Our customers in food and chemical packing still stack cartons onto pallets by hand at the end of each line. We want to sell them a six-axis collaborative palletizer with a vacuum gripper, standing on its own control cabinet.

1. Cartons: 400 × 300 × 200 mm to 600 × 400 × 400 mm, up to 21 kg, six a minute over two shifts. They arrive at one end on the site's conveyor, 650 to 730 mm high.
2. Pallets: one on each side, up to 1,200 × 1,200 mm and 150 mm high. Stacks reach 1,600 mm above the floor.
3. Station without pallets: within 1,700 × 1,300 mm on the floor, at most 450 kg.
4. Moving: from either side with a pallet truck. Its forks are 160 mm wide, 540 to 680 mm over both, and 85 mm high when lowered.
5. Floor: concrete, 200 mm thick. Drilling is allowed.
6. Supplies: single-phase 230 V, 2.5 kW at most; compressed air at 5 to 8 bar through an 8 mm tube.
7. Tool face: ISO 9409-1-50-4-M6, since some customers own other grippers.
8. Safety: ISO 10218-1. A power cut must drop neither arm nor carton, and a trapped person can be freed without drive power.
9. Screen, buttons and emergency stop: 900 to 1,300 mm above the floor.
10. Surroundings: dry halls at 5 to 40 °C with carton dust; wiped down, never hosed.
11. Volume and cost: 150 a year, at a works cost of no more than €20,000.
12. Making: we have a general machine and fabrication shop with assembly and paint. Outside firms offer casting, forging, moulding, extrusion, printing, grinding, electronics and standard drives.

The designer's answer:

**What the far corner of the pallet asks**

The arm must reach the farthest small carton, at the bottom and at the top of the stack. I put each pallet 100 mm from the base's side and against an outrigger at the conveyor end. With the arm's upright axis 795 mm from the operator's end, the farthest carton centre lies 462 mm along and 1,432 mm across: 1,505 mm away.

An upper arm of 950 mm and a forearm of 800 mm give 1,750 mm from shoulder to wrist. The shoulder axis is 1,449 mm above the floor, and the cup lips hang 356 mm below the wrist axis. On the lowest layer the wrist is 743 mm under the shoulder, which leaves √(1,750² − 743²) = 1,584 mm. The tool runs 216 mm beside the arm's plane, so it reaches 1,599 mm from the upright axis. At 1,600 mm stack height it reaches 1,689 mm.

A lifting column is therefore not needed. It would add a guide, a drive and cost for height that the fixed column already gives.

**A narrow base with two outriggers**

A plain rectangular base 1,150 mm wide would be simpler, but would push each pallet out by 293 mm. The far carton would then lie 1,786 mm away, beyond reach. So the base is 564 mm wide beside the pallets and 1,150 mm only across the outriggers.

It is welded from S235: a 10 mm deck on 5 mm walls, with 12 mm beams for the levelling feet. Fork openings are 295 and 287 mm wide and 93 mm high. Two levelling casters stand between them.

**Anchors instead of ballast**

A brake stop of the base axis gives 9 N m × 160 = 1,440 N m, and its peak is 1,500 N m. Friction of 0.3 under 370 kg, at the feet's 0.69 m from the centre, holds 0.3 × 3,630 × 0.69 = 750 N m. Ballast would have to bring the station to about 740 kg, against 450 allowed. Four bonded M16 floor anchors do it instead. A sideways tilt of 1,520 N m pulls a rear one with about 1.9 kN, 40 mm behind the outrigger. A lug welded only to the 5 mm rear wall would bend a 70 mm strip of it at 260 MPa, above S235's 235. So each lug is a 12 mm plate that runs through a slot in that wall and is welded to both walls of the outrigger; the plate itself bends at 45 MPa.

**The column carries the arm, the cabinet none of it**

Letting the cabinet bear the arm would mean heavy plate around two large doors. A 200 × 200 × 8 mm tube runs from deck to arm inside it. At 1,520 N m it bends at 4 MPa, or about 6 across the hand hole in its front wall; stiffness matters more. Its top turns by 0.00018 rad, or 0.3 mm at full reach. A 100 mm tube of the same wall would give nine times that.

The cabinet's skin is then 1.5 mm DC01, laser-cut, bent, welded and coated. Its console slopes at 20°, with the buttons at about 1,010 mm and the screen up to 1,140 mm. The doors are foam-sealed and the fan's inlet is filtered. The outlet slots at the rear are open, and only the outward draught guards them.

**Torque, axis by axis**

The flange carries 25 kg: 21 for the carton and 4 for the gripper. At 1.75 m that alone is 429 N m. With the arm's weight and the tool stretched out too, its load at the cup lips, 0.35 m beyond the wrist axis, I estimate 975 N m at the shoulder, 390 at the elbow and 86 at the wrist pitch. A 400 mm high carton has its centre 0.2 m further out, which adds 21 × 9.81 × 0.2 = 41 N m to each. That takes the wrist pitch past its rated torque, though not past its peak or brake; with the gripper level, the load hangs under its axis. Rated torque is motor × ratio × 0.72.

| Axis | Needed, N m | Motor and ratio | Rated / peak | Brake at output |
|---|---|---|---|---|
| Base | 640 to swing the load | 9 N m, 160 | 1,030 / 1,500 | 1,440 |
| Shoulder | 1,016 | 9 N m, 160 | 1,030 / 1,500 | 1,440 |
| Elbow | 431 | 4 N m, 160 | 460 / 800 | 720 |
| Forearm roll | 36 from the load | 2.3 N m, 100 | 170 / 400 | 250 |
| Wrist pitch | 127 | 1.2 N m, 120 | 100 / 200 | 180 |
| Tool roll | 11 to turn a large carton | 1.2 N m, 120 | 100 / 200 | 180 |

The base figure is 25 kg × 1.75² × 2.09 rad/s ÷ 0.25 s; the arm's own inertia comes on top, and 860 N m of peak is left for it. The forearm roll figure is 25 × 9.81 × 0.146 m, with the gripper level. A base start, 14.6 m/s² at 1.75 m, briefly adds 21 × 14.6 × 0.556 = 170 N m, within its peak. The tool roll figure is 21 kg × (0.6² + 0.4²) ÷ 12 × 3.14 rad/s ÷ 0.25 s.

Output bearings settle the gear units. I estimate 1,520 N m of tilt on the base axis against 1,700 allowed, and 690 on the forearm roll against 720. The units are ordered with larger crossed rollers to carry it.

**Hollow joints keep the joints' cables inside**

Ordinary geared servomotors are cheaper, but block the axis and leave the cables outside. I use frameless motors and hollow strain wave gears. All six joints share one build in four sizes, and two sizes serve twice.

The smallest bore is 12 mm. The largest cable end is a plug of 10.2 × 5.2 mm, 11.5 mm across its corners, so the made-up strands are threaded one by one. The 22 mm air hose can't follow. It runs outside through ring clamps and limits travel: base −165° to 135°, forearm roll ±45°.

**Links and housings at 150 a year**

Joint housings are T-shaped and hollow. Milled from solid, most of each block becomes chips; die-casting tools would not pay at 150 to 300 of a kind. They are sand cast in A356 and machined at the seats. The caps are moulded ABS, and the ring clamps are printed in PA12, which needs no tool.

The upper arm is a 120 × 5 mm 6061 tube, bonded and screwed into its sockets. Even the shoulder's full 1,500 N m gives only 35 MPa nominal across the screw holes in its trued end. A hole's edge sees three times that: ±53 MPa from nothing to peak, against about 97 in fatigue.

**Holding a carton that leaks**

At 0.6 bar below atmosphere, one 50 mm cup pulls 1,963 mm² × 0.06 = 118 N. Four good cups give 471 N against a carton's 206 N at rest. A base start, at a friction of 0.5, takes 21 × (9.81 + 14.6 ÷ 0.5) = 819 N: seven cups, or 14 with a safety of two. I fit 25, each with a check valve, so that a cup on a flap or tape edge doesn't empty the rest. The body is an extrusion whose chambers carry the vacuum.

**Power cut, stop and release**

Spring brakes close without current, and the suction valve is normally open. A safety relay cuts both contactors and the brake line independently of the firmware. A held key switch feeds the brakes from a buffer battery, only with both contactors open.

**Building and servicing it**

Base, column and cabinet are welded and coated first. The column is bolted down, the backplate wired, and the cabinet lowered over both. Each drive is tried on the bench and slid into its housing as a unit; brake, encoders and rotor bearings come out without breaking a bond. The arm grows from its foot outward while the harness is threaded. Its plug drops down the column and is mated behind the far door.

**Check against the brief**

- Cartons: 21 kg at rest, with the gripper level, is within every rated torque. Six a minute is to be tested. A base swing of 150° and back takes 2 × (150 ÷ 120 + 0.25) = 3.0 s of the 10. Gear and bearing life over two shifts must still be worked out. Pick-up is within reach: 685 + 300 = 985 mm to a carton behind the anchor lugs.
- Pallets and stacks: reach met, with 94 mm to spare at the worst corner. Clearance of the wrist past the cabinet at the low near rows is to be tested.
- Floor space: met, 1,494 × 1,150 mm of 1,700 × 1,300 over anchor lugs and isolator knob.
- Mass: 370 kg is assumed, from stations of this class; to be summed from the drawn pieces against the 450 allowed, then confirmed on the scales.
- Forks: met, but tight: 8 mm over them and, at 540 mm over both, 7 mm beside each inner edge.
- Floor: met; the anchors go 125 mm deep and need 125 + 2 × 18 = 161 mm of the 200.
- Supplies: voltage and air connection met; the 2.5 kW rests on the controller's limit and is to be tested. Lifting at full stretch and full speed would take 1,016 × 2.09 ÷ 0.72 = 2.9 kW, so the controller slows that move.
- Tool face: met. Screws, pin and recess follow the standard. Some grippers centre on the standard's 63 mm edge and wouldn't fit a plain end 84 mm wide, so the flange's last 8 mm are turned down to 63 mm. The eight bores for its screw heads, 9.5 mm wide on a 68 mm circle, each take 7.8 mm of that edge's 198 mm; the 136 mm left, in eight even pieces, still centres a gripper.
- Safety: the brakes hold every estimated load; ISO 10218-1, carton holding and release are to be tested. First come two sums: the stopping distances, and how long stored air holds a carton if the cut stops the compressor too.
- Controls: met, 1,010 to 1,140 mm of 900 to 1,300.
- Surroundings: to be tested, once the outlet slots have a filter and the heat at 40 °C is worked out.
- Cost: not costed; the parts list must be priced against €20,000 before release. The fixed column, shared joint sizes, sand castings and sheet cabinet serve it.

Known weak spots: the forearm roll bearing has only 4% in hand, and the gear maker must confirm all tilt ratings. With the tool stretched out and a tall carton on it, the shoulder has 1% of its rated torque in hand and the elbow 6%; both rest on estimated weights, so the arm's links must be weighed. The doors open fully only when the stack beside them is gone. Moving the station means drilling new anchor holes.

design.py (build123d, millimetres) builds the pieces and their assembly, and ends with product, the parts list, where each made piece names the folder of its shop programs. Its other words: bodies: what moves as one, the first standing still; joins: how the copies of a body hold; joints: a tree, each at 0 in the pose drawn; stops: copies that meet at the end of a range; couples: gears, screws, belts and cables; cables: drawn only; order: each copy with the way it comes from, and how far; show: about six seconds of the product at work; stands: false if it is held, hung or bolted down; mounted: what a wall, door or bench holds; yearly: how many are made in a year; spec: the ratings, loads, sizes and flows of such a product; drives: what moves each axis; tools: tool points with their payload; tolerances: datums, sizes and fits that matter, by piece. Part 1 of 5:

FILE: design.py
"""Six-axis collaborative palletizer with a vacuum gripper, on a control cabinet and a forkable base."""
import math
from functools import cache

from build123d import *


class Sizes:
    """A list of named sizes."""

    def __init__(self, **sizes):
        self.__dict__.update(sizes)


# ---------------------------------------------------------------- Threads: ISO 261, clearance holes ISO 273
PITCH_OF = {3: 0.5, 4: 0.7, 5: 0.8, 6: 1, 8: 1.25, 10: 1.5, 12: 1.75, 16: 2}
CLEAR = {3: 3.4, 4: 4.5, 5: 5.5, 6: 6.6, 8: 9, 10: 11, 12: 13.5, 16: 17.5}
HEAD = {3: 5.5, 4: 7, 5: 8.5, 6: 10, 8: 13, 10: 16, 12: 18, 16: 24}
KEY = {3: 2.5, 4: 3, 5: 4, 6: 5, 8: 6, 10: 8, 12: 10, 16: 14}
NUT = {4: (7, 3.2), 5: (8, 4.7), 6: (10, 5.2), 16: (24, 14.8)}
WASHER, WASHER_T = (17, 30), 3               # ISO 7089 M16
SUNK_HEAD, SUNK_BELOW = 2.24, 0.5            # ISO 10642 head, times d; how far it lies under a round face
G18_D, G18_PITCH = 9.73, 0.907               # G1/8, ISO 228
LEAD_IN, SLIP, BOND = 0.5, 0.04, 0.06        # chamfer at a fit; play of a pilot; play of a bonded seat
CLOSE, FLAT_PLAY = 0.03, 0.1                 # play of a ground or finely turned seat; over a shaft's two flats
JOURNAL_GRIP = 0.01                          # a rotor's journals are so much larger than their bearings' bores
SPIGOT_PLAY, SEAT_PLAY = 0.1, 0.08           # in a housing's H7 bores: of a link's spigot; of the gear unit

# ---------------------------------------------------------------- Arm: axes and pose
ARM_X, DECK_Z = 795, 1180                    # the J1 axis, from the base's front; top of the column
UPPER_ARM, FOREARM = 950, 800                # J2 to J3, J3 to J5
LEAN, DROOP, TOOL_TILT = 1, 2, 1             # upper arm off upright, forearm off level, tool off plumb
SEAM = 1                                     # running gap between two links
PLATE_W, PLATE_H, PLATE_R = 244, 44, 45
PLUG_WAY = 60                                # the arm's plug drops through this bore in the plate and the column's head
PLATE_PCD, PLATE_SEAT, PLATE_SINK = 130, 23, 32      # four M16 on washers into the column
PLATE_DOWEL = Sizes(d=12, l=35, r=60, depth=14, slot=16)      # two in the column's head, one in a hole and one in a slot, take J1's torque
NAME_PLATE = Sizes(z=32, l=104, h=14, r=3, depth=1)      # a recess in the plate's near edge
ARM_SOCKET = Sizes(at=(560, 860), d=40, hole=40.5, flange=55, t=4, screws=42, back=30, plug_d=46, plug_h=100)      # on the backplate, behind the far door
PIGTAIL_D, PIGTAIL_GLAND = 16, 25            # the arm's cable to that socket, and the M25x1.5 gland that grips it
GLAND_BRACKET = Sizes(angle=30, pcd=192, w=20, t=4, boss=44, pocket=22, depth=9)      # let into the foot's sole
MARK_D, MARK_DEPTH, MARK_Z = 3, 2, 5         # zero marks, one on each side of a seam
FOOT_H, FOOT_D, FOOT_PCD, FOOT_SEAT, FOOT_BOLTS, FOOT_BORE = 108, 240, 218, 18, 6, 170
FOOT_RIM, FOOT_NECK = 16, 201                # the sole's upright rim; the neck under the band
DOWEL_R, DOWEL_AT = 102, 90                  # two dowels under the foot, one in a hole and one in a slot
UPPER_TUBE = Sizes(d=120, wall=5, socket=50, boss=128, bell=104)
FORE_TUBE = Sizes(d=98, wall=4, socket=40, boss=106, bell=122)
GLUE_GAP, TUBE_SCREWS, TUBE_SCREW_AT = 0.2, 6, 10      # tubes are bonded, and screwed under the ring clamps
TUBE_SKIM = 0.8                              # a drawn tube's ends are trued to so much under its diameter
BAND_T = 1                                   # the band over each ring of collar screws
CAP_WALL, CAP_SEAL, CAP_SQUEEZE = 3, 3, 1        # the seal is foam
TONGUE = Sizes(n=6, t=1.8, w=4, low=3, play=1.2, draft=0.5)      # ribs inside each cap end in tongues that take a knock to the housing's wall

# ---------------------------------------------------------------- Joints: z runs from the output seam to the cap
FRONT, FLOOR, PILOT = 8, -6, 5               # face of the output bearing; floor of the flange's pocket; its pilot
ROTOR_BEARING_W, SHAFT_SEAL_W, SPRING_H = 7, 4, 1.5
RING_T, RING_W, GROOVE_W, GROOVE_DEPTH, GROOVE_LAND = 1.2, 2.5, 1.3, 0.7, 1.7      # spiral retaining rings and their grooves
WIDE_GROOVE_W, RING_GRADES = 1.5, (1.1, 1.4, 0.05)      # the rear bearing's two rings are picked by thickness (from, to, step): the thickest that seats takes up the rotor's end play
WEB_T, BOSS_PILOT = 7, 3                     # the output bearing's web; its recess, which centres the flexspline
END_PLATE_T, END_PLATE_PILOT, CASE_PILOT, CARRIER_PILOT, CARRIER_PLAY = 10, 3, 3, 2, 0.1
BOARD_T, CABLE_PLATE_T, BOARD_POST, PLATE_POST, STUD = 2, 1.5, 8, 15, 6
READ_GAP, CARRIER_WEB, LEAD_WAY = 0.8, 4, 12      # between encoder rings and reader; the carrier over the reader; the hole for the reader's plug
BRAKE_LEAD = Sizes(d=2.5, angle=115, low=5, slot=8, over=3)      # it leaves so far below the brake's back, through a slot that is open to the carrier's edge
MOTOR_NOTCH = 16                             # in each housing's seat ring, on +x: the motor's lead passes it as the drive goes in
PAD_T, PAD_GAP, PAD_ANGLE = 1.2, 1, 130      # the thermal pad under the motor bridge: free, squeezed, and its sector
SET_SCREW, FLANGE_DOWEL, DOWEL_SLOT = 3, (5, 12), 7      # the flange's pilot centres it; its dowel, in a radial slot, only clocks it
POST_AT, BRAKE_AT, TIE_AT = 30, 90, 45       # where the three posts, three brake screws and four tie screws start, degrees
# reader: its diameter; track: the outer diameter of the output ring that it reads; land: the carrier's face under the board
# plugs: radius and angle of each terminal; poles: from plus to minus of the 48 V bus; core: the diameter of its cores; control: radius and turn of the control plugs
XT30_POLES, XT30_H, CONTROL_H, BRAKE_PLUG_H = 5, 22, 10, 8       # heights over the board, with the cable's half mated
LARGE_BOARD = Sizes(name="large", d=126, bore=38, pcd=112, poles=20, core=4, control=(54, 0), reader=88, track=53, land=88,
                    plugs={"tube": (54, 210), "branch": (54, 90), "wrist": (56, 48), "motor": (53, 330), "brake": (55, 120), "encoder": (55, 178)})
SMALL_BOARD = Sizes(name="small", d=108, bore=28, pcd=76, poles=XT30_POLES, core=2.7, control=(39, 90), reader=62, track=39, land=68,
                    plugs={"tube": (48, 210), "branch": (48, 90), "motor": (46, 330), "brake": (46, 122), "encoder": (46, 178)})
# On the large board the bus ends in flat lugs on stud terminals. The minus lug doesn't fit the plus stud.
POLE_M, POLE_SIDE, TERMINAL = {"plus": 5, "minus": 4}, {"plus": 1, "minus": -1}, Sizes(w=10, h=3.5, stud=8, pitch=4.4, pin=1.1, hole=1.85)
JOINT_LUG_L = 15
JOINT_LUG = {pole: Sizes(m=m, ring=2 * m, t=1, barrel=6) for pole, m in POLE_M.items()} | {"earth": Sizes(m=4, ring=7.2, t=0.8, barrel=4)}
CLINCH = Sizes(hole=5.4, shank=0.9, d=7.9, h=2)                  # the M4 nut for the earth screw in each cable plate
EARTH_D, CONTROL_D, BEND, LANE = 2.5, 5, 3.2, 0.27               # two strands; a laid cable's bend radius, in diameters; the radius of the lanes in a cable tube, in bores
# The four strands of the harness: the angle of its lane from the board's tube side, the angle at which it passes the board's edge, and how much further out it turns into the branch
STRANDS = {"plus": Sizes(lane=90, down=115, turn=10), "minus": Sizes(lane=270, down=65, turn=-2), "earth": Sizes(lane=180, down=78, turn=9), "control": Sizes(lane=0, down=55, turn=6)}


class Joint(Sizes):
    """One size of joint; the heights of its stack follow from the sizes of its parts."""

    def __init__(self, **sizes):
        super().__init__(**sizes)
        self.z_back = FRONT + self.bearing_w
        self.z_seat = self.z_back + self.spline_t
        self.z_ring = self.z_seat + self.ring_t
        self.z_gear = self.z_back + 1 + self.cup
        self.z_boss = self.z_back - BOSS_PILOT
        self.z_teeth = self.z_gear - 1 - self.teeth_w
        self.z_nose = self.z_teeth - GROOVE_W - GROOVE_LAND
        self.z_spring = self.z_gear + SHAFT_SEAL_W + 1
        self.z_bearing = self.z_spring + SPRING_H
        self.z_wall = self.z_bearing + ROTOR_BEARING_W
        self.z_stack = self.z_wall + 1 + self.winding
        self.z_stack_end = self.z_stack + self.stack
        self.z_lead = self.z_stack_end + self.winding / 2
        self.z_pilot = self.z_stack_end + self.winding + 1
        self.z_case = self.z_pilot + END_PLATE_PILOT
        self.z_rear_bearing = self.z_pilot + GROOVE_LAND + GROOVE_W
        self.z_floor = self.z_rear_bearing + ROTOR_BEARING_W
        self.z_bore_groove = self.z_rear_bearing - RING_T
        self.z_shaft_groove = self.z_floor + RING_T - WIDE_GROOVE_W
        self.z_plate = self.z_case + END_PLATE_T
        self.z_carrier = self.z_plate - CARRIER_PILOT
        self.z_brake = self.z_plate + self.brake_h
        self.z_tail = self.z_brake + 6
        self.z_reader = self.z_brake + 11
        self.z_shelf = self.z_reader + BOARD_T + CARRIER_WEB
        self.z_board = self.z_shelf + BOARD_POST
        self.z_cable_plate = self.z_board + BOARD_T + PLATE_POST
        self.z_cap = self.z_cable_plate + CABLE_PLATE_T + self.cap_post
        self.flats = self.seat_d - 2
        self.encoder_d = self.flats - 1
        self.carrier_l = 5 * math.ceil((self.z_shelf - self.z_carrier + 6) / 5)
        self.band_w = self.spigot_h - 2


# Rated torque is motor x ratio x 0.72. Size 50 at 160:1 bears 1090 N m on average and 1530 at peaks; the arm stretched level with 25 kg asks 975 of J2, 390 of J3 and 86 of J5.
# tilt: what the output bearing may carry, a quarter of the static moment of its rollers on race_d. J1 carries 925 N m at rest and 1520 at J2's peak; J4 260 at rest and 690 at J3's peak.
# lead: the motor's cable; pass_r: where the harness passes the board's edge.
J50 = Joint(size=50, ratio=160, rated=1030, peak=1500, watts=1900, motor_nm=9, brake_nm=9, board=LARGE_BOARD,
            collar_d=198, spigot_d=182, spigot_h=24, rim=14, collar_m=8, collar_n=12, collar_l=20, neck_d=170,
            bearing_d=190, race_d=142, roller=12, tilt=1700, bearing_bore=92, bearing_w=28, gear_pcd=174, gear_m=8, gear_n=12, gear_l=45, ring_t=18,
            inner_pcd=112, inner_m=8, inner_n=12, inner_l=35, boss_d=80,
            spline_d=156, spline_t=10, flex_d=127, cup=56, teeth_w=22, tie_pcd=145, tie_m=5, tie_l=100,
            case_d=134, stator_d=126, rotor_d=78, hub_d=62, stack=46, winding=8, lead=6.5, lead_slot=8, pass_r=83,
            journal=50, rotor_bearing="6810", rotor_bearing_d=65, shaft_seal_d=58, seat_d=47, shaft_bore=35,
            tube_d=30, tube_seal_d=37, tube_seal_w=4, tube_end=25, tube_bore=22, tube_bearing="6805", tube_bearing_d=37, tube_bearing_w=7,
            brake_d=100, brake_h=24, brake_pcd=90, brake_m=4, brake_l=30, cap_post=20,
            grams=dict(stator=2600, rotor=560, brake=850, ball=52, tube_ball=22, gear=(2240, 2020, 2500, 470, 1150)))
J40 = Joint(size=40, ratio=160, rated=460, peak=800, watts=900, motor_nm=4, brake_nm=4.5, board=LARGE_BOARD,
            collar_d=176, spigot_d=162, spigot_h=20, rim=11, collar_m=6, collar_n=12, collar_l=16, neck_d=140,
            bearing_d=160, race_d=122, roller=8, tilt=850, bearing_bore=80, bearing_w=24, gear_pcd=146, gear_m=6, gear_n=12, gear_l=40, ring_t=15,
            inner_pcd=100, inner_m=6, inner_n=12, inner_l=30, boss_d=64,
            spline_d=130, spline_t=9, flex_d=102, cup=46, teeth_w=18, tie_pcd=121, tie_m=4, tie_l=75,
            case_d=112, stator_d=104, rotor_d=64, hub_d=53, stack=28, winding=7, lead=5.5, lead_slot=8, pass_r=78,
            journal=45, rotor_bearing="6809", rotor_bearing_d=58, shaft_seal_d=52, seat_d=42, shaft_bore=30,
            tube_d=25, tube_seal_d=32, tube_seal_w=4, tube_end=20, tube_bore=17, tube_bearing="6804", tube_bearing_d=32, tube_bearing_w=7,
            brake_d=90, brake_h=19, brake_pcd=80, brake_m=4, brake_l=25, cap_post=15,
            grams=dict(stator=1200, rotor=220, brake=520, ball=40, tube_ball=18, gear=(1370, 1400, 1690, 300, 600)))
J32 = Joint(size=32, ratio=100, rated=170, peak=400, watts=550, motor_nm=2.3, brake_nm=2.5, board=SMALL_BOARD,
            collar_d=156, spigot_d=142, spigot_h=20, rim=11, collar_m=6, collar_n=12, collar_l=16, neck_d=120,
            bearing_d=138, race_d=100, roller=10, tilt=720, bearing_bore=62, bearing_w=22, gear_pcd=125, gear_m=6, gear_n=12, gear_l=35, ring_t=14,
            inner_pcd=76, inner_m=6, inner_n=12, inner_l=30, boss_d=52,
            spline_d=112, spline_t=8, flex_d=82, cup=38, teeth_w=14, tie_pcd=103, tie_m=4, tie_l=70,
            case_d=93, stator_d=85, rotor_d=53, hub_d=43, stack=24, winding=6, lead=4.5, lead_slot=6, pass_r=61,
            journal=35, rotor_bearing="6807", rotor_bearing_d=47, shaft_seal_d=42, seat_d=33, shaft_bore=24,
            tube_d=20, tube_seal_d=26, tube_seal_w=4, tube_end=17, tube_bore=14, tube_bearing="6803", tube_bearing_d=26, tube_bearing_w=5,
            brake_d=66, brake_h=19, brake_pcd=58, brake_m=3, brake_l=25, cap_post=40,
            grams=dict(stator=650, rotor=140, brake=280, ball=29, tube_ball=8, gear=(990, 830, 1200, 190, 300)))
J25 = Joint(size=25, ratio=120, rated=100, peak=200, watts=300, motor_nm=1.2, brake_nm=1.5, board=SMALL_BOARD,
            collar_d=136, spigot_d=124, spigot_h=18, rim=9, collar_m=5, collar_n=8, collar_l=12, neck_d=90,
            bearing_d=107, race_d=82, roller=4.5, tilt=220, bearing_bore=50, bearing_w=16, gear_pcd=96, gear_m=5, gear_n=8, gear_l=30, ring_t=14,
            inner_pcd=68, inner_m=5, inner_n=8, inner_l=25, boss_d=40,
            spline_d=84, spline_t=7, flex_d=62, cup=30, teeth_w=11, tie_pcd=77.5, tie_m=3, tie_l=60,
            case_d=71, stator_d=65, rotor_d=42, hub_d=35, stack=20, winding=5, lead=4, lead_slot=6, pass_r=58,
            journal=30, rotor_bearing="6806", rotor_bearing_d=42, shaft_seal_d=37, seat_d=28, shaft_bore=21,
            tube_d=17, tube_seal_d=23, tube_seal_w=3, tube_end=15, tube_bore=12, tube_bearing="6802", tube_bearing_d=24, tube_bearing_w=5,
            brake_d=62, brake_h=14, brake_pcd=54, brake_m=3, brake_l=20, cap_post=25,
            grams=dict(stator=320, rotor=65, brake=190, ball=25, tube_ball=7, gear=(400, 490, 620, 110, 140)))

# T-shaped housings: the branch points along +y at height mid, with (y, radius) as in flare, and takes the next joint's spigot or a tube.
# The barrel swells to band_r between the heights of step, away from the branch. The rim rises from y = knee at slant degrees.
SHOULDER = Sizes(joint=J50, takes=J50, r=100, nose=0, band_r=110, step=(50, 57), mid=116, branch=132, wall=6, blend=6,
                 flare=((0, 97), (100, 99)), rim=169, knee=-50, slant=25, length=281, crown_r=107, edge=10, dimple=Sizes(on="barrel", d=8, z=157, angle=180))
ELBOW = Sizes(joint=J40, takes=UPPER_TUBE, r=88, nose=0, band_r=92, step=(24, 52), mid=80, branch=190, wall=6, blend=5,
              flare=((0, 72), (85, 73), (130, 68), (168, 64)), rim=140, knee=-45, slant=22, length=238, crown_r=87, edge=20, dimple=None)
ROLL = Sizes(joint=J32, takes=J40, r=78, nose=0, band_r=84, step=(20, 50), mid=118, branch=98, wall=5, blend=0,
             flare=((0, 72), (40, 78), (74, 88)), rim=134, knee=-35, slant=38, length=246, crown_r=82, edge=20, dimple=None)
PITCH = Sizes(joint=J25, takes=FORE_TUBE, r=68, nose=0, band_r=68, step=None, mid=59, branch=124, wall=5, blend=3,
              flare=((0, 54), (60, 54), (102, 53)), rim=132, knee=-25, slant=25, length=207, crown_r=64, edge=12, dimple=Sizes(on="branch", d=5, z=-36, angle=240))
TURN = Sizes(joint=J25, takes=J25, r=68, nose=9, band_r=68, step=None, mid=93, branch=86, wall=5, blend=0,
             flare=((0, 61), (35, 63), (64, 68)), rim=132, knee=-25, slant=25, length=207, crown_r=64, edge=12, dimple=None)
DIMPLE_DEPTH, DRILL_POINT = 0.5, 118         # a drill's spot in the side of each shoulder barrel and of the wrist's branch
NOSE_H, LEDGE, CAST_R = 22, 6, 2.5           # taper at the tool end; the stop behind a spigot or tube; cast corners

# ---------------------------------------------------------------- Tool flange (ISO 9409-1-50-4-M6) and gripper
TOOL_H, TOOL_TOP_D, TOOL_FACE_D, TOOL_PCD, TOOL_RECESS, TOOL_POCKET = 33, 114, 63, 50, 31.5, 42
TOOL_EDGE = Sizes(h=8, shoulder=93)          # the face's edge, on which some grippers centre, and the shoulder behind it
STEM_L, STEM_D, STEM_TOP_D, STEM_FOOT_D, STEM_FLANGE, STEM_PCD = 130, 28, 63, 84, 8, 72
STEM_SLOT = (7, 6 + SLIP)                    # the stem's pilot centres it; the tool flange's dowel, in this radial slot, only clocks it
GRIP_L, GRIP_W, GRIP_H, GRIP_END, GRIP_GASKET = 250, 274, 52, 8, 1.5
GASKET_SET = 0.8 * GRIP_GASKET               # as squeezed
GRIP_SKIN, GRIP_FLOOR, GRIP_PAD, GRIP_PAD_W, GRIP_RIB, GRIP_SCREW_Y = 3, 6, 16, 10, 16, 128      # walls of the profile; its ribs under the cups and its pads for blind threads
PORT_D, RING_BORE, RING_CORD, RING_GROOVE = 12, 16, 2, (2.7, 1.55)                # the ejector's suction port, its O-ring, and the groove's width and depth
CUPS, CUP_PITCH, CUP_D, CUP_H, NIPPLE_H = 5, 52, 50, 36, 12
EJECTOR = Sizes(l=170, w=44, h=32, x=38, y=-108, screws=150)

# ---------------------------------------------------------------- Hose and ring clamps
HOSE_D, CLAMP_W, CLAMP_T, CLAMP_GAP = 22, 16, 6, 2

# ---------------------------------------------------------------- Base
BASE_L, BASE_W, BASE_LOW, BASE_TOP, DECK_T, BASE_T = 1410, 564, 20, 190, 10, 5
OUTRIGGER_X, OUTRIGGER_Y, OUTRIGGER_R = 1333, 575, 20
OUTRIGGER_ARCH = ((384, BASE_LOW), (420, 60), (556, 60), (564, BASE_LOW))
FORKS, FORK_TOP, RECESS, RECESS_TOP = ((320, 615), (820, 1107)), 93, (655, 780), 88
BEAM_W, BEAM_T, BEAM_Z, FEET_X, FEET_Y = 130, 12, 36, 48, 200                     # beams that carry the feet
JACK = Sizes(x=1359, y=555, pad=36, h=90, block_z=62, block_t=20, block_w=40, key_hole=14)      # a jack in each outrigger's end, set through the hole above it
# Four M16 floor anchors take the brakes' torque at a stop: two through the front beam, reached by plugged holes inside the cabinet, and two in lugs behind the outriggers
ANCHOR = Sizes(front=(110, 140), rear=(BASE_L + 40, 340), h=75, hole=18, access=40, lug_l=70, lug_w=70)
SHELF_W, SHELF_T, CASTER_HOLES = 112, 8, 70
COLUMN_W, COLUMN_WALL, COLUMN_PLATE_T, COLUMN_FOOT_W, COLUMN_HEAD_W = 200, 8, 20, 310, 220
# The head is milled, tapped and reamed as a loose plate. The arm sits on its raised land, 25 inside the seam, which is a 5 fillet laid in short runs on opposite sides.
COLUMN_HEAD_T, COLUMN_HEAD_STOCK, COLUMN_LAND = 24, 25, Sizes(w=150, r=15, h=1)
COLUMN_BOLTS = [(x, y) for x in (-110, -55, 55, 110) for y in (-132, 132)]
GUSSET_T, GUSSET_W, GUSSET_H, GUSSET_X = 8, 50, 160, 80
COLUMN_PORT, COLUMN_PORT_D = (0, 985), 100   # a hand fetches the arm's plug through it

# ---------------------------------------------------------------- Cabinet
CAB_X0, CAB_X1, CAB_W, CAB_TOP, SHEET, CAB_CORNER = 10, 1035, 392, DECK_Z - 1, 1.5, 32
KNEE_X, SLOPE = 596, 20
NICHE_LOW, NICHE_TOP, NICHE_DEPTH = 352, 832, 35
DOOR_X0, DOOR_X1, DOOR_LOW, DOOR_TOP, DOOR_KNEE, DOOR_GAP = 82, 707, 243, 1046, 446, 3
HINGE_OUT, HINGE_IN, HINGE_Z, DOOR_SWING = 22, 14, (360, 920), 100       # concealed swan-neck hinges with a stop
FRAME = Sizes(out=20, lip=14, spacer=3, t=2)                # the rebate behind each door
DOOR_SEAL = Sizes(edge=3, w=8, t=4)                         # soft foam on the rebate, squeezed by a quarter
LATCH_X, LATCH_Z, LATCH_W, LATCH_H, LATCH_PIN = 140, 581, 32, 118, 38
RIB_X, RIB_L = (200, 620), 640                              # stiffeners inside the doors
SILL_T, SILL_W = 8, 28
SILL_BOLTS = [(x, y) for x in (200, 560, 990) for y in (-179, 179)]
SCREEN = Sizes(at=336, l=306, w=338, h=8, glass_l=240, glass_w=296, body_l=260, body_w=300, screws=(284, 280))
BUTTON_AT, BUTTON_PITCH, BUTTON_HOLE, STOP_PLACE, RELEASE_PLACE = 121, 56, 22.5, 1, 5
REST_AT, REST_Y = 556, 132
REST_PAD = Sizes(l=56, w=9, t=1)                            # rubber, between the two rests
ISOLATOR, SOCKET, USB = (80, 705), (108, 772), (-4, 760)
VENT = Sizes(y=84, z=440, w=148, h=16, cut=116, screws=105, louvre=4)
GLAND_D, GLAND_PLAY = 20, 0.5                               # M20x1.5, EN 62444; in its hole
CELL_PORTS, CELL_SOCKET = [(-140 + 35 * k, 450) for k in range(4)], Sizes(m=16, back=12)      # M12 sockets, IEC 61076-2-101: outer stop, two guards, conveyor
HOSE_PORT, MAINS_PORT, AIR_PORT, REGULATOR = (290, 1034), (40, 240), (-90, 240), (110, 520)      # far side and rear
PANEL_X0, PANEL_TOP, PANEL_T, PANEL_FLANGE = 150, 900, 4, 50
PANEL_BOLTS, RAIL_Z, RAIL_X, RAIL_L = (300, 560, 820), (760, 560), 410, 480
# Units on the rails: rail, x, width, height, depth
RAIL_UNITS = {"Inlet terminal": (0, 193, 42, 60, 48), "Breaker": (0, 235, 36, 85, 72), "Mains filter": (0, 295, 55, 100, 85), "Control supply": (0, 370, 63, 125, 114),
              "Shunt regulator": (0, 470, 100, 125, 110), "Inrush limiter": (0, 620, 45, 100, 85),
              "Contactor": (1, 200, 45, 86, 95), "Drive breaker": (1, 292, 27, 85, 72), "Safety relay": (1, 346, 68, 100, 115), "Brake relay": (1, 398, 23, 90, 85), "Terminal block": (1, 562, 150, 60, 48)}
UNIT_COUNT, UNIT_GAP = dict.fromkeys(RAIL_UNITS, 1) | {"Contactor": 2, "Brake relay": 3}, 7
# Units screwed to the panel: side (-1 near, 1 far), x, z, length, height, depth. The battery stands in the fan's inlet air, away from the shunt's resistor.
PANEL_UNITS = {"Drive supply": (-1, 400, 345, 278, 178, 64), "Controller": (1, 400, 700, 320, 220, 95), "Suction valve": (1, 330, 490, 120, 50, 45), "Buffer battery": (1, 610, 400, 60, 125, 110)}
# Length, height and depth of each unit with ears; the air regulator hangs outside on the rear wall, where it is served with the doors locked.
EARED = {name: unit[3:] for name, unit in PANEL_UNITS.items()} | {"Air regulator": (56, 170, 70)}
EAR, EAR_THICK, PANEL_PORT, PANEL_PORT_D = 14, 3, (635, 660), 50
EARTH, LOCK_WASHER_T, LUG_T, LUG_L, LUG_D = (470, 480), 0.8, 1, 26, 6.5
STUD_FLANGE, STUD_L, STUD_X, STUD_Z, DECK_EARTH = 0.8, 12, (678, 750), 640, (520, 100)      # earth studs on each door and each side, and a screw in the deck


def sin(degrees):
    return math.sin(math.radians(degrees))


def cos(degrees):
    return math.cos(math.radians(degrees))


def tan(degrees):
    return math.tan(math.radians(degrees))


def polar(r, angle, z=0):
    return Vector(r * cos(angle), r * sin(angle), z)


def circle_of(pcd, count, start=0):
    """The places of a bolt circle."""
    return [polar(pcd / 2, start + k * 360 / count) for k in range(count)]


def grid_of(dx, dy, x=0, y=0):
    """The four corners of a rectangular hole pattern."""
    return [Vector(x + a * dx / 2, y + b * dy / 2) for a in (-1, 1) for b in (-1, 1)]


def radial(r, z, count):
    """Places round a collar, each with its z pointing outward."""
    return [Rot(0, 0, (k + 0.5) * 360 / count) * Pos(r, 0, z) * Rot(0, 90, 0) for k in range(count)]


def chamfered(profile):
    """The corners (r, z) of a turned profile; a third number breaks that corner."""
    corners = []
    for before, here, after in zip(profile[-1:] + profile[:-1], profile, profile[1:] + profile[:1]):
        for other in (before, after) if len(here) > 2 else (None,):
            share = here[2] / math.dist(here[:2], other[:2]) if other else 0
            corners.append(tuple(h + (o - h) * share for h, o in zip(here[:2], other or here)))
    return corners


def half_section(profile):
    """The sketch that is revolved about z."""
    with BuildSketch() as sketch:
        Polygon(*chamfered(profile), align=None)
    return Plane.XZ * sketch.sketch.face()


def ring_section(bore, d, z0, z1):
    return half_section([(bore / 2, z0), (d / 2, z0), (d / 2, z1), (bore / 2, z1)])


def bent_section(path, thickness, radius):
    """The section of a bent sheet: one face runs along path, the metal lies to its left, and radius is inside each bend."""
    points = [Vector(*p) for p in path]
    ways = [(b - a).normalized() for a, b in zip(points, points[1:])]
    lefts = [Vector(-w.Y, w.X) for w in ways]
    far = [p + (a + b) * (thickness / (1 + a.dot(b))) for p, a, b in zip(points, lefts[:1] + lefts, lefts + lefts[-1:])]
    with BuildSketch() as sketch:
        Polygon(*points, *far[::-1], align=None)
        for near, other, a, b in zip(points[1:], far[1:], ways, ways[1:]):
            inner, outer = (other, near) if a.cross(b).Z > 0 else (near, other)
            fillet(sketch.vertices().sort_by_distance(inner)[0], radius)
            fillet(sketch.vertices().sort_by_distance(outer)[0], radius + thickness)
    return sketch.sketch.face()


UP = (Align.CENTER, Align.CENTER, Align.MIN)
DOWN = (Align.CENTER, Align.CENTER, Align.MAX)
AXIS = [Vector()]


def holes(places, d, z0, z1, frame=Location(), mode=Mode.SUBTRACT):
    """Holes along z in the piece that is being built."""
    with Locations(*[frame * Pos(Vector(p).X, Vector(p).Y, min(z0, z1)) for p in places]):
        Cylinder(d / 2, abs(z1 - z0), align=UP, mode=mode)


def bosses(places, d, z0, z1, frame=Location()):
    holes(places, d, z0, z1, frame, Mode.ADD)


def tap_depths(m, depth):
    """Of a blind thread: the tap drill, and how deep it goes."""
    return round(m - PITCH_OF[m] + 0.01, 1), depth + 3 * PITCH_OF[m]


def blind_threads(places, m, z, depth, way, frame=Location()):
    drill, drilled = tap_depths(m, depth)
    holes(places, m, z, z + way * depth, frame)
    holes(places, drill, z, z + way * drilled, frame)


def radial_holes(places, d, depth):
    with Locations(*[p * Pos(0, 0, 1) for p in places]):
        Cylinder(d / 2, depth + 1, align=DOWN, mode=Mode.SUBTRACT)


def countersink_d(m):
    return SUNK_HEAD * m + 2 * SUNK_BELOW


def sunk_holes(places, m, depth):
    """Countersunk clearance holes."""
    r, top = CLEAR[m] / 2, countersink_d(m) / 2
    with Locations(*places):
        add(Solid.revolve(half_section([(0, -depth), (r, -depth), (r, r - top), (top + 0.2, 0.2), (0, 0.2)]), 360, Axis.Z), mode=Mode.SUBTRACT)


# ================================================================ Standard parts
def hex_socket(key, z, depth):
    with BuildSketch(Plane.XY.offset(z)) as sketch:
        RegularPolygon(key / 2, 6, major_radius=False)
    extrude(sketch.sketch, -depth, mode=Mode.SUBTRACT)


@cache
def make_cap_screw(m, length):
    with BuildPart() as screw:
        revolve(half_section([(0, -length), (m / 2, -length, m / 12), (m / 2, 0), (HEAD[m] / 2, 0), (HEAD[m] / 2, m, m / 12), (0, m)]), Axis.Z)
        hex_socket(KEY[m], m, 0.55 * m)
    return screw.part


@cache
def make_sunk_screw(m, length):
    r = SUNK_HEAD * m / 2
    with BuildPart() as screw:
        revolve(half_section([(0, -length), (m / 2, -length, m / 10), (m / 2, m / 2 - r), (r, 0), (0, 0)]), Axis.Z)
        hex_socket(0.62 * m, 0, 0.44 * m)
    return screw.part


@cache
def make_nut(m, across=None, height=None):
    across, height = (across, height) if across else NUT[m]
    with BuildPart() as nut:
        with BuildSketch():
            RegularPolygon(across / 2, 6, major_radius=False)
            Circle(m / 2, mode=Mode.SUBTRACT)
        extrude(amount=height)
    return nut.part


@cache
def make_dowel(d, length):
    with BuildPart() as dowel:
        revolve(half_section([(0, 0), (d / 2, 0, d / 10), (d / 2, length, d / 10), (0, length)]), Axis.Z)
    return dowel.part


@cache
def make_standoff(length):
    """M3, male and female, 5.5 across flats."""
    with BuildPart() as post:
        with BuildSketch():
            RegularPolygon(2.75, 6, major_radius=False)
        extrude(amount=length)
        bosses(AXIS, 3, -STUD, 0)
        holes(AXIS, 3, length - STUD - 0.5, length)
    return post.part


@cache
def make_ring(bore, d, z0, z1):
    with BuildPart() as ring:
        revolve(ring_section(bore, d, z0, z1), Axis.Z)
    return ring.part


@cache
def make_set_screw(m, length):
    """ISO 4026; z = 0 on its top."""
    with BuildPart() as screw:
        revolve(half_section([(0, -length), (m / 2, -length, m / 6), (m / 2, 0), (0, 0)]), Axis.Z)
        hex_socket(m / 2, 0, 0.4 * m)
    return screw.part


def make_shaft_ring(d, z):
    return make_ring(d - 2 * GROOVE_DEPTH, d - 2 * GROOVE_DEPTH + 2 * RING_W, z, z + RING_T)


def make_bore_ring(d, z):
    return make_ring(d + 2 * GROOVE_DEPTH - 2 * RING_W, d + 2 * GROOVE_DEPTH, z, z + RING_T)


def groove(r, z, width, depth):
    """The corners of a retaining ring's groove in a turned profile, from z on."""
    return [(r, z), (r + depth, z), (r + depth, z + width), (r, z + width)]


# ================================================================ Joints: bought parts
# Each gear is a housed unit with its own crossed roller bearing. Its flange, bolt circle and length follow the CSG-2UH series;
# the reducer's maker builds it to order, with this output face and its dowel, cam bore and motor pilot, and with larger rollers than that series has, for the arm's tilt.
# Rollers, teeth and the flexspline's screws aren't drawn
def gear_holes(j):
    return circle_of(j.gear_pcd, j.gear_n, 180 / j.gear_n)


def inner_holes(j):
    return circle_of(j.inner_pcd, j.inner_n, 180 / j.inner_n)


def flange_dowel(j):
    return [polar(j.inner_pcd / 2, 0)]


def tie_holes(j):
    return circle_of(j.tie_pcd, 4, TIE_AT)


def brake_holes(j):
    return circle_of(j.brake_pcd, 3, BRAKE_AT)


def post_holes(board):
    return circle_of(board.pcd, 3, POST_AT)


def carrier_holes(board):
    return circle_of(board.pcd, 3, POST_AT + 60)


def reader_holes(board):
    return circle_of(board.reader - 7, 3, POST_AT)


def double_d(j, z0, z1):
    """The bore that takes the rotor shaft's two flats."""
    with BuildSketch(Plane.XY.offset(z0)) as sketch:
        Circle((j.seat_d + CLOSE) / 2)
        Rectangle(j.flats + FLAT_PLAY, 2 * j.seat_d, mode=Mode.INTERSECT)
    extrude(sketch.sketch, z1 - z0, mode=Mode.SUBTRACT)


def make_output_outer_ring(j):
    r, race, middle, groove = (j.bearing_d - SEAT_PLAY) / 2, j.race_d / 2 + 0.05, FRONT + j.bearing_w / 2, j.roller * sin(45)
    with BuildPart() as ring:
        revolve(half_section([(race, FRONT), (r, FRONT, LEAD_IN), (r, j.z_back, LEAD_IN), (race, j.z_back), (race, middle + groove), (race + groove, middle), (race, middle - groove)]), Axis.Z)
        holes(gear_holes(j), CLEAR[j.gear_m], FRONT, j.z_back)
        holes(gear_holes(j), HEAD[j.gear_m] + 0.8, FRONT, FRONT + j.gear_m + 0.5)
    return ring.part


def make_output_inner_ring(j):
    """Its web centres the flexspline's boss in a recess, and the cable tube in its bore."""
    r, race, middle, vee = j.bearing_bore / 2, j.race_d / 2 - 0.05, FRONT + j.bearing_w / 2, j.roller * sin(45)
    recess, bore, z_web = j.boss_d / 2, (j.tube_end + CLOSE) / 2, j.z_boss - WEB_T
    with BuildPart() as ring:
        revolve(half_section([(r, FRONT, LEAD_IN), (race, FRONT), (race, middle - vee), (race - vee, middle), (race, middle + vee), (race, j.z_back), (recess, j.z_back, 0.3), (recess, j.z_boss),
                              (bore, j.z_boss, 0.3), (bore, z_web), (r, z_web)]), Axis.Z)
        holes(inner_holes(j), j.inner_m, FRONT, j.z_back)
        holes(flange_dowel(j), FLANGE_DOWEL[0], FRONT, FRONT + FLANGE_DOWEL[1] / 2)
    return ring.part


def make_circular_spline(j):
    """With the unit's case, whose rear end takes the motor."""
    flange, body, room, teeth, z_end = (j.bearing_d - SEAT_PLAY) / 2, j.spline_d / 2, j.spline_d / 2 - 4, j.flex_d / 2 + 0.1, j.z_gear + CASE_PILOT
    relief = max(room, j.race_d / 2) + 1
    with BuildPart() as spline:
        revolve(half_section([(room, j.z_back + 1), (relief, j.z_back + 1), (relief, j.z_back), (flange, j.z_back), (flange, j.z_seat, LEAD_IN), (body, j.z_seat),
                              (body, z_end), (j.case_d / 2, z_end, LEAD_IN), (j.case_d / 2, j.z_gear), (teeth, j.z_gear), (teeth, j.z_teeth), (room, j.z_teeth - 4)]), Axis.Z)
        holes(gear_holes(j), CLEAR[j.gear_m], j.z_back, j.z_seat)
        holes(tie_holes(j), j.tie_m, z_end - tie_depth(j), z_end)
    return spline.part


def tie_depth(j):
    return j.z_gear + CASE_PILOT - j.z_carrier + j.tie_l + 2


def make_flexspline(j):
    bore, boss, r, z_floor = j.tube_d / 2 + 1, j.boss_d / 2, j.flex_d / 2, j.z_back + 1
    with BuildPart() as cup:
        revolve(half_section([(bore, j.z_boss), (boss, j.z_boss), (boss, z_floor), (r - 0.5, z_floor, 1), (r - 0.5, j.z_teeth), (r, j.z_teeth), (r, j.z_gear - 1),
                              (r - 1.5, j.z_gear - 1), (r - 1.5, z_floor + 1.5), (bore, z_floor + 1.5)]), Axis.Z)
    return cup.part


def make_wave_generator(j):
    r, hub, z0, z1 = j.flex_d / 2 - 1.6, j.seat_d / 2 + 5, j.z_teeth, j.z_gear - 2
    race, waist = r - 0.5 * j.teeth_w, 0.3 * (z1 - z0)
    with BuildPart() as cam:
        revolve(half_section([(0, z0), (hub, z0), (hub, z0 + waist), (race, z0 + waist), (race, z0), (r, z0), (r, z1), (race, z1), (race, z1 - waist), (hub, z1 - waist), (hub, z1), (0, z1)]), Axis.Z)
        double_d(j, z0, z1)
    return cam.part


def make_stator(j):
    bore, d = j.rotor_d + 1, j.stator_d - BOND
    with BuildPart() as stator:
        revolve(ring_section(bore, d, j.z_stack, j.z_stack_end), Axis.Z)
        revolve(half_section([(bore / 2 + 1.5, j.z_stack - j.winding, 2), (d / 2 - 3, j.z_stack - j.winding, 2), (d / 2 - 3, j.z_stack_end + j.winding, 2), (bore / 2 + 1.5, j.z_stack_end + j.winding, 2)]), Axis.Z)
    return stator.part


def make_magnet_rotor(j):
    return make_ring(j.hub_d, j.rotor_d, j.z_stack, j.z_stack_end)


def ball_race(bore, d, w, outer):
    r, seat = (bore + d) / 4 + (0.02 if outer else -0.02), (d if outer else bore) / 2
    with BuildPart() as ring:
        revolve(half_section([(seat, 0), (r, 0), (r, w / 4), (r + 0.2 * w, w / 2), (r, 0.75 * w), (r, w), (seat, w)]), Axis.Z)
    return ring.part


def make_rotor_race(j, outer):
    return ball_race(j.journal, j.rotor_bearing_d, ROTOR_BEARING_W, outer)


def make_tube_race(j, outer):
    return ball_race(j.tube_end, j.tube_bearing_d, j.tube_bearing_w, outer)


def make_wave_spring(j):
    """It preloads the front bearing, which floats. Free, it is twice as high; it is drawn as the room that it fills"""
    return make_ring(j.shaft_seal_d + 0.5, j.rotor_bearing_d - 0.4, j.z_spring, j.z_bearing)


def lip_section(shaft, d, z0, z1):
    """Its back lies at z0; its lip points at the grease, toward z1."""
    lip, r, way = shaft / 2 - 0.1, d / 2 + 0.05, math.copysign(1, z1 - z0)
    return half_section([(shaft / 2 + 0.6, z0), (r, z0), (r, z1), (r - 1, z1), (r - 1, z0 + 1.2 * way), (lip + 1.8, z0 + 1.2 * way), (lip + 1.2, z1), (lip, z1), (lip, z1 - way)])


def make_shaft_seal(j):
    with BuildPart() as seal:
        revolve(lip_section(j.journal, j.shaft_seal_d, j.z_gear + 0.3 + SHAFT_SEAL_W, j.z_gear + 0.3), Axis.Z)
    return seal.part


def make_tube_seal(j):
    """Between cable tube and rotor shaft: it keeps the gear's grease from the encoders."""
    with BuildPart() as seal:
        revolve(lip_section(j.tube_d, j.tube_seal_d, j.z_nose + j.tube_seal_w, j.z_nose), Axis.Z)
    return seal.part


def make_output_seal(j):
    with BuildPart() as seal:
        revolve(lip_section(j.neck_d, j.bearing_d, 0.6, FRONT - 2), Axis.Z)
    return seal.part


def make_brake_body(j):
    """Friction plate, armature, springs and coil."""
    with BuildPart() as body:
        revolve(ring_section(j.journal + 3, j.brake_d, j.z_plate, j.z_brake), Axis.Z)
        holes(AXIS, j.brake_pcd - j.brake_m - 3, j.z_plate + 2, j.z_plate + 6.2)
        holes(brake_holes(j), CLEAR[j.brake_m], j.z_plate, j.z_brake)
    return body.part


def make_brake_disc(j):
    with BuildPart() as disc:
        bosses(AXIS, j.brake_pcd - j.brake_m - 5, j.z_plate + 2.1, j.z_plate + 6.1)
        bosses(AXIS, j.journal + 2, j.z_plate, j.z_plate + 10)
        double_d(j, j.z_plate, j.z_plate + 10)
    return disc.part


def ring_screws(j):
    """Top and length of the set screws in the motor's and the output's encoder ring."""
    return [(Pos(d / 2 + length, 0, z) * Rot(0, 90, 0), length) for d, z, length in ((j.encoder_d, j.z_brake + 3.5, 8), (j.tube_end, j.z_shelf - 3, 4))]


def ring_threads(j):
    """Each set screw's place on its ring's outside, and the wall that it passes."""
    walls = (j.board.track + 8 - j.encoder_d) / 2, 4
    return [(place * Pos(0, 0, wall - length), wall) for (place, length), wall in zip(ring_screws(j), walls)]


def make_motor_encoder_ring(j):
    """Its track lies where the reader of its board size reads."""
    bore, inside, z0, z1 = (j.encoder_d + CLOSE) / 2, j.board.track / 2 + 1, j.z_brake + 1, j.z_reader - READ_GAP
    place, wall = ring_threads(j)[0]
    with BuildPart() as ring:
        revolve(half_section([(bore, z0), (inside + 3, z0), (inside + 3, z1), (inside, z1), (inside, j.z_tail), (bore, j.z_tail)]), Axis.Z)
        radial_holes([place], SET_SCREW, wall + 1)
    return ring.part


def make_output_encoder_ring(j):
    """Its hub lies between the cable tube's shoulder and its bearing."""
    bore, r, z0, z1 = (j.tube_end + CLOSE) / 2, j.board.track / 2, j.z_tail + 1, j.z_reader - READ_GAP
    place, wall = ring_threads(j)[1]
    hub = j.tube_end / 2 + wall
    with BuildPart() as ring:
        revolve(half_section([(bore, z0), (r, z0), (r, z1), (hub, z1), (hub, j.z_shelf - 0.5), (bore + 1, j.z_shelf - 0.5), (bore + 1, j.z_shelf), (bore, j.z_shelf)]), Axis.Z)
        radial_holes([place], SET_SCREW, wall + 1)
    return ring.part

def make_encoder_reader(b):
    with BuildPart() as reader:
        revolve(ring_section(b.bore, b.reader, 0, BOARD_T), Axis.Z)
        holes(reader_holes(b), 3.2, 0, BOARD_T)
        with Locations(Rot(0, 0, b.plugs["encoder"][1]) * Pos(b.reader / 2 - 3.75, 0, 0)):
            Box(5, 12, 4, align=DOWN)
    return reader.part


def make_thermal_pad(b):
    with BuildPart() as pad:
        revolve(Rot(0, 0, b.plugs["motor"][1] - PAD_ANGLE / 2) * ring_section(b.bore + 2, b.land, -PAD_GAP, PAD_T - PAD_GAP), Axis.Z, PAD_ANGLE)
    return pad.part


# ================================================================ Joints: made parts
def rotor_shaft_profile(j, grooves=True):
    """One retaining ring keeps the wave generator on its flats, the other the rear bearing against its shoulder."""
    bore, seat, journal, shoulder, hub = j.shaft_bore / 2, j.seat_d / 2, (j.journal + JOURNAL_GRIP) / 2, j.journal / 2 + 2, (j.hub_d - BOND) / 2
    seal, z_seal, z_step = j.tube_seal_d / 2, j.z_nose + j.tube_seal_w, j.z_plate - 0.5
    front, rear = (groove(seat, j.z_teeth - GROOVE_W, GROOVE_W, -GROOVE_DEPTH), groove(journal, j.z_shaft_groove, WIDE_GROOVE_W, j.journal / 2 - GROOVE_DEPTH - journal)) if grooves else ([], [])
    return [(bore, z_seal), (seal, z_seal), (seal, j.z_nose, 0.3), (seat, j.z_nose, 0.3), *front, (seat, j.z_gear - 2), (journal, j.z_gear - 2, 0.6), (journal, j.z_wall), (shoulder, j.z_wall), (shoulder, j.z_wall + 2),
            (j.hub_d / 2 + 1.5, j.z_wall + 2), (j.hub_d / 2 + 1.5, j.z_stack), (hub, j.z_stack), (hub, j.z_stack_end + 1), (shoulder, j.z_stack_end + 1 + hub - shoulder), (shoulder, j.z_rear_bearing),
            (journal, j.z_rear_bearing), *rear, (journal, z_step, 0.3), (seat, z_step), (seat, j.z_brake + 1, LEAD_IN), (j.encoder_d / 2, j.z_brake + 1), (j.encoder_d / 2, j.z_tail, 0.3), (bore, j.z_tail)]


def shaft_flats(j):
    """From and to, for the wave generator and for the brake disc."""
    return (j.z_nose, j.z_gear - 2), (j.z_plate - 0.5, j.z_brake + 1)


@cache
def make_rotor_shaft(j):
    with BuildPart() as shaft:
        revolve(half_section(rotor_shaft_profile(j)), Axis.Z)
        for z0, z1 in shaft_flats(j):
            with Locations(*[(side * (j.flats / 2 + 2), 0, z0) for side in (-1, 1)]):
                Box(4, j.seat_d, z1 - z0, align=UP, mode=Mode.SUBTRACT)
    return shaft.part


def motor_case_profile(j):
    r, seat, ball, seal = (j.case_d - SLIP) / 2, j.stator_d / 2, j.rotor_bearing_d / 2, j.shaft_seal_d / 2
    return [(seal, j.z_gear, 0.3), (r, j.z_gear, LEAD_IN), (r, j.z_case, 0.3), (seat, j.z_case, LEAD_IN), (seat, j.z_stack), (seat - 1.5, j.z_stack), (seat - 1.5, j.z_wall),
            (ball, j.z_wall, LEAD_IN), (ball, j.z_spring), (seal, j.z_spring)]


@cache
def make_motor_case(j):
    """The stator slides in with its lead in the slot."""
    with BuildPart() as case:
        revolve(half_section(motor_case_profile(j)), Axis.Z)
        with Locations((j.case_d / 2, 0, j.z_lead - j.lead_slot / 2)):
            Box(j.case_d / 4, j.lead_slot, j.stack, align=UP, mode=Mode.SUBTRACT)
    return case.part


def carrier_bore(j):
    return j.brake_d + 2


def bearing_plate_profile(j, grooves=True):
    """The rear bearing is fixed between its floor and a retaining ring: it takes the wave generator's thrust both ways."""
    r, pilot, ball, bore, step = j.spline_d / 2, (j.stator_d - SLIP) / 2, j.rotor_bearing_d / 2, j.shaft_seal_d / 2, (carrier_bore(j) - CARRIER_PLAY) / 2
    return [(ball, j.z_pilot, 0.3), (pilot, j.z_pilot, LEAD_IN), (pilot, j.z_case), (r, j.z_case), (r, j.z_carrier, LEAD_IN), (step, j.z_carrier), (step, j.z_plate, 0.3), (bore, j.z_plate), (bore, j.z_floor),
            (ball, j.z_floor), *(groove(ball, j.z_bore_groove, WIDE_GROOVE_W, GROOVE_DEPTH)[::-1] if grooves else [])]


@cache
def make_bearing_plate(j):
    with BuildPart() as plate:
        revolve(half_section(bearing_plate_profile(j)), Axis.Z)
        holes(tie_holes(j), CLEAR[j.tie_m], j.z_pilot, j.z_plate)
        holes(brake_holes(j), j.brake_m, j.z_pilot, j.z_plate)
        holes(carrier_holes(j.board), 4, j.z_pilot, j.z_plate)
    return plate.part


def board_carrier_profile(j):
    """It centres the reader and the cable tube's bearing on one axis, and leads the bridge's heat to the bearing plate."""
    b, z_top, z_web = j.board, j.z_board - PAD_GAP, j.z_reader + BOARD_T
    skirt, r, reader, ball = carrier_bore(j) / 2, b.pcd / 2 + 4, (b.reader + BOND) / 2, j.tube_bearing_d / 2
    return [(skirt, j.z_carrier, 0.3), (r, j.z_carrier, 0.3), (r, j.z_shelf, 0.3), (b.land / 2, j.z_shelf), (b.land / 2, z_top, 0.3), (ball, z_top), (ball, z_web, LEAD_IN),
            (reader, z_web), (reader, j.z_reader), (skirt, j.z_reader)]


def reader_way(j):
    """Where the reader's lead leaves the carrier."""
    return Rot(0, 0, j.board.plugs["encoder"][1]) * Pos(j.board.pcd / 2 + 4, 0, j.z_reader - 7) * Rot(0, 90, 0)


def brake_slot_depth(j):
    return j.z_brake - BRAKE_LEAD.low + BRAKE_LEAD.over - j.z_carrier


def tie_notch(j):
    """Width and height of the notches over the tie screws' heads, where the carrier is wide enough to need them."""
    return (8, j.tie_m + 1) if j.tie_pcd - HEAD[j.tie_m] < j.board.pcd + 9 else None


@cache
def make_board_carrier(j):
    b = j.board
    with BuildPart() as carrier:
        revolve(half_section(board_carrier_profile(j)), Axis.Z)
        holes(carrier_holes(b), CLEAR[4], j.z_carrier, j.z_shelf)
        blind_threads(post_holes(b), 3, j.z_shelf, STUD + 1, -1)
        holes(reader_holes(b), 3, j.z_reader, j.z_board)
        radial_holes([reader_way(j)], LEAD_WAY, (b.pcd + 8 - carrier_bore(j)) / 2 + 2)
        with Locations(Rot(0, 0, BRAKE_LEAD.angle) * Pos(b.pcd / 2, 0, j.z_carrier)):
            Box(b.pcd / 2, BRAKE_LEAD.slot, brake_slot_depth(j), align=UP, mode=Mode.SUBTRACT)
        if tie_notch(j):
            width, height = tie_notch(j)
            with BuildSketch(Plane.XY.offset(j.z_carrier)):
                with PolarLocations(j.tie_pcd / 2 + width, 4, TIE_AT):
                    SlotCenterToCenter(2 * width, width)
            extrude(amount=height, mode=Mode.SUBTRACT)
    return carrier.part


def flange_bore(j):
    return j.tube_d + 4


def flange_back(j):
    """The side of a flange that lies on the output bearing."""
    neck, land, pilot = j.neck_d / 2, j.race_d / 2 - 1, (j.bearing_bore - SLIP) / 2
    return [(neck, FRONT - 1, LEAD_IN), (land, FRONT - 1), (land, FRONT), (pilot, FRONT), (pilot, FRONT + PILOT, LEAD_IN), (flange_bore(j) / 2, FRONT + PILOT, LEAD_IN)]


def cut_dowel_slot(j):
    with BuildSketch(Plane.XY.offset(FRONT)) as slot:
        with Locations(*flange_dowel(j)):
            SlotOverall(DOWEL_SLOT, FLANGE_DOWEL[0] + BOND)
    extrude(slot.sketch, -DOWEL_SLOT, mode=Mode.SUBTRACT)


def output_flange_profile(j):
    r, z0 = (j.spigot_d - SPIGOT_PLAY) / 2, -SEAM - j.spigot_h
    return [(flange_bore(j) / 2, FLOOR), (j.spigot_d / 2 - j.rim, FLOOR), (j.spigot_d / 2 - j.rim, z0), (r, z0, 1), (r, -SEAM), (j.neck_d / 2, -SEAM), *flange_back(j)]


def spigot_places(j):
    return radial(j.spigot_d / 2, -SEAM - j.spigot_h / 2, j.collar_n)


def collar_places(j):
    return radial(j.collar_d / 2 - BAND_T, -SEAM - j.spigot_h / 2, j.collar_n)


@cache
def make_output_flange(j):
    with BuildPart() as flange:
        revolve(half_section(output_flange_profile(j)), Axis.Z)
        holes(inner_holes(j), CLEAR[j.inner_m], FLOOR, FRONT)
        cut_dowel_slot(j)
        radial_holes(spigot_places(j), j.collar_m, j.rim + 1)
    return flange.part


def seal_track(j):
    """From and to, on the cable tube."""
    return j.z_boss, j.z_nose + j.tube_seal_w + 2


def cable_tube_profile(j):
    """From the output bearing's web, past the seal's track, to the shoulder that sets the encoder ring's height."""
    bore, end, body, track, z0, z1 = j.tube_bore / 2, j.tube_end / 2, j.tube_end / 2 + 0.5, j.tube_d / 2, j.z_boss - WEB_T, j.z_board + 4
    journal, z_track = (j.tube_end + JOURNAL_GRIP) / 2, seal_track(j)[1]
    return [(bore, z0, 0.3), (end, z0, 0.3), (end, j.z_boss), (track, j.z_boss), (track, z_track), (body, z_track + 3 * (track - body)), (body, j.z_tail + 1), (journal, j.z_tail + 1), (journal, z1, 0.3), (bore, z1, 0.3)]


@cache
def make_cable_tube(j):
    with BuildPart() as tube:
        revolve(half_section(cable_tube_profile(j)), Axis.Z)
    return tube.part


def pole_place(b, plug, pole):
    r, angle = b.plugs[plug]
    return Rot(0, 0, angle) * Pos(r, POLE_SIDE[pole] * (XT30_POLES if plug == "wrist" else b.poles) / 2, BOARD_T)


TERMINAL_PINS = [Vector(i, k) * TERMINAL.pitch for i in (-1, 0, 1) for k in (-1, 0, 1)]


def make_drive_board(b):
    with BuildPart() as board:
        revolve(ring_section(b.bore, b.d, 0, BOARD_T), Axis.Z)
        holes(post_holes(b), 3.2, 0, BOARD_T)
        for place in (pole_place(b, side, pole) for side in ("branch", "tube") for pole in POLE_M if b is LARGE_BOARD):
            holes(TERMINAL_PINS, TERMINAL.hole, -BOARD_T, 0, place)
    return board.part


def earth_place(b):
    return polar(b.bore / 2 + 13, POST_AT)


def make_cable_plate(b):
    """The harness is tied to its ring, so that twist stays away from the terminals."""
    with BuildPart() as plate:
        with BuildSketch() as outline:
            Circle(b.bore / 2 + 14)
            with PolarLocations(b.pcd / 4 + 3, 3, POST_AT):
                SlotOverall(b.pcd / 2 + 6, 12)
            with Locations(earth_place(b)):
                Circle(CLINCH.d)
            Circle(b.bore / 2 + 4, mode=Mode.SUBTRACT)
            with PolarLocations(b.bore / 2 + 9, 3, POST_AT + 60):
                SlotOverall(9, 3, rotation=90, mode=Mode.SUBTRACT)
        extrude(amount=CABLE_PLATE_T)
        holes(post_holes(b), CLEAR[3], 0, CABLE_PLATE_T)
        holes([earth_place(b)], CLINCH.hole, 0, CABLE_PLATE_T)
    return plate.part


def band_span(j):
    return -SEAM - j.band_w + 0.3, -SEAM - 0.3


def make_joint_band(j):
    with BuildPart() as band:
        revolve(ring_section(j.collar_d - 2 * BAND_T + 0.1, j.collar_d + 0.1, *band_span(j)), Axis.Z, 359.5)
    return band.part


# ================================================================ Housings and caps
def socket_frame(h):
    """The frame of what the branch takes: a joint's seam, or the mouth of a tube's socket. Its z points out of the branch."""
    return Plane((0, h.branch + SEAM * isinstance(h.takes, Joint), h.mid), x_dir=(1, 0, 0), z_dir=(0, 1, 0)).location


def tube_socket(t):
    return t.d - TUBE_SKIM + GLUE_GAP


def socket_of(h):
    """Bore and depth of the branch's socket."""
    return (h.takes.spigot_d, h.takes.spigot_h) if isinstance(h.takes, Joint) else (tube_socket(h.takes), h.takes.socket)


def tube_screw_places(t, d):
    return radial(d / 2, -TUBE_SCREW_AT, TUBE_SCREWS)


def rim_z(h, y):
    return h.rim + max(0, y - h.knee) * tan(h.slant)


def over_rim(h, lift=0):
    """All that lies over the rim."""
    reach = h.band_r + 60
    with BuildPart() as room:
        with BuildSketch(Plane.YZ):
            Polygon((-reach, h.rim + lift), (h.knee, h.rim + lift), (reach, rim_z(h, reach) + lift), (reach, 2 * h.length), (-reach, 2 * h.length), align=None)
        extrude(amount=reach, both=True)
    return room.part


def band_centre(h):
    return Vector(0, h.r - h.band_r)


def branch_body(h, inset, end):
    """The branch, revolved about its own axis."""
    curve = [(r - inset, y) for y, r in h.flare]
    with BuildPart() as branch:
        with BuildSketch(Plane((0, 0, h.mid), x_dir=(0, 0, 1), z_dir=(-1, 0, 0))):
            with BuildLine():
                Spline(*curve, tangents=((0, 1), (0, 1)))
                Polyline(curve[-1], (curve[-1][0], h.branch), (0, h.branch), (0, 0), curve[0])
            make_face()
            with Locations((0, end)):
                Rectangle(400, 400, align=(Align.CENTER, Align.MIN), mode=Mode.SUBTRACT)
        revolve(axis=Axis((0, 0, h.mid), (0, 1, 0)))
    return branch.part


@cache
def housing_skin(h):
    """The outer body, before the rim is cut."""
    with BuildPart() as skin:
        if h.step:
            for z, r in ((0, h.r), (h.step[0], h.r), (h.step[1], h.band_r), (h.length, h.band_r)):
                with BuildSketch(Plane.XY.offset(z)):
                    with Locations(Pos(0, h.r - r) * Rot(0, 0, -90)):
                        Circle(r)
            loft(ruled=True)
        else:
            nose = [(h.r - h.nose, 0), (h.r, NOSE_H)] if h.nose else [(h.r, 0)]
            add(Rot(0, 0, -90) * Solid.revolve(half_section([(0, 0), *nose, (h.r, h.length), (0, h.length)]), 360, Axis.Z))
        add(branch_body(h, 0, h.branch + 1))
        if h.blend:
            fillet(skin.edges(Select.NEW), h.blend)
    return skin.part


@cache
def housing_room(h):
    """The cored room behind the gear's seat and the branch's ledge."""
    j = h.joint
    with BuildPart() as room:
        add(branch_body(h, h.wall, h.branch - socket_of(h)[1] - LEDGE))
        fillet(room.faces().sort_by(Axis.Y)[-1].edges(), CAST_R)
        holes(AXIS, j.bearing_d + 8, -1, j.z_ring)
        barrel = Solid.make_cylinder(h.band_r - h.wall, h.length + 1 - j.z_ring)
        add(Pos(band_centre(h)) * Pos(0, 0, j.z_ring) * Rot(0, 0, -90) * barrel.fillet(CAST_R, barrel.edges().sort_by(Axis.Z)[:1]))
    return room.part


def ledge_d(h):
    return socket_of(h)[0] - 12


def mark_place(r, z, angle=0):
    return Rot(0, 0, angle) * Pos(r, 0, z) * Rot(0, 90, 0)


def collar_mark(j, d=None):
    return mark_place((d or j.collar_d) / 2, -SEAM - j.band_w - 3)


def housing_marks(h):
    """Its own zero mark, and that of the joint on its branch."""
    own = [mark_place(h.r - h.nose * (1 - MARK_Z / NOSE_H), MARK_Z)]
    return own + [socket_frame(h) * collar_mark(h.takes)] if isinstance(h.takes, Joint) else own


def housing_dimples(h):
    if not h.dimple:
        return []
    frame, r = (Pos(band_centre(h)), h.band_r) if h.dimple.on == "barrel" else (socket_frame(h), h.flare[-1][1])
    return [frame * mark_place(r, h.dimple.z, h.dimple.angle)]


def notch_centre(j):
    """Of the round end of the notch for the motor's lead; the gear's flange covers it."""
    return (j.bearing_d - MOTOR_NOTCH) / 2 - 1


def cut_socket(bore, depth, frame):
    with Locations(frame):
        add(Solid.revolve(half_section([(0, -depth), (bore / 2, -depth), (bore / 2, -LEAD_IN), (bore / 2 + LEAD_IN, 0), (0, 0)]), 360, Axis.Z), mode=Mode.SUBTRACT)


def cut_collar(j, frame):
    """The socket for a joint's spigot, with its ring of screws and the step for the band."""
    cut_socket(j.spigot_d, j.spigot_h, frame * Pos(0, 0, -SEAM))
    with Locations(frame):
        add(make_ring(j.collar_d - 2 * BAND_T, j.collar_d + 1, -SEAM - j.band_w, 0), mode=Mode.SUBTRACT)
    sunk_holes([frame * p for p in collar_places(j)], j.collar_m, (j.collar_d - j.spigot_d) / 2 + 1)
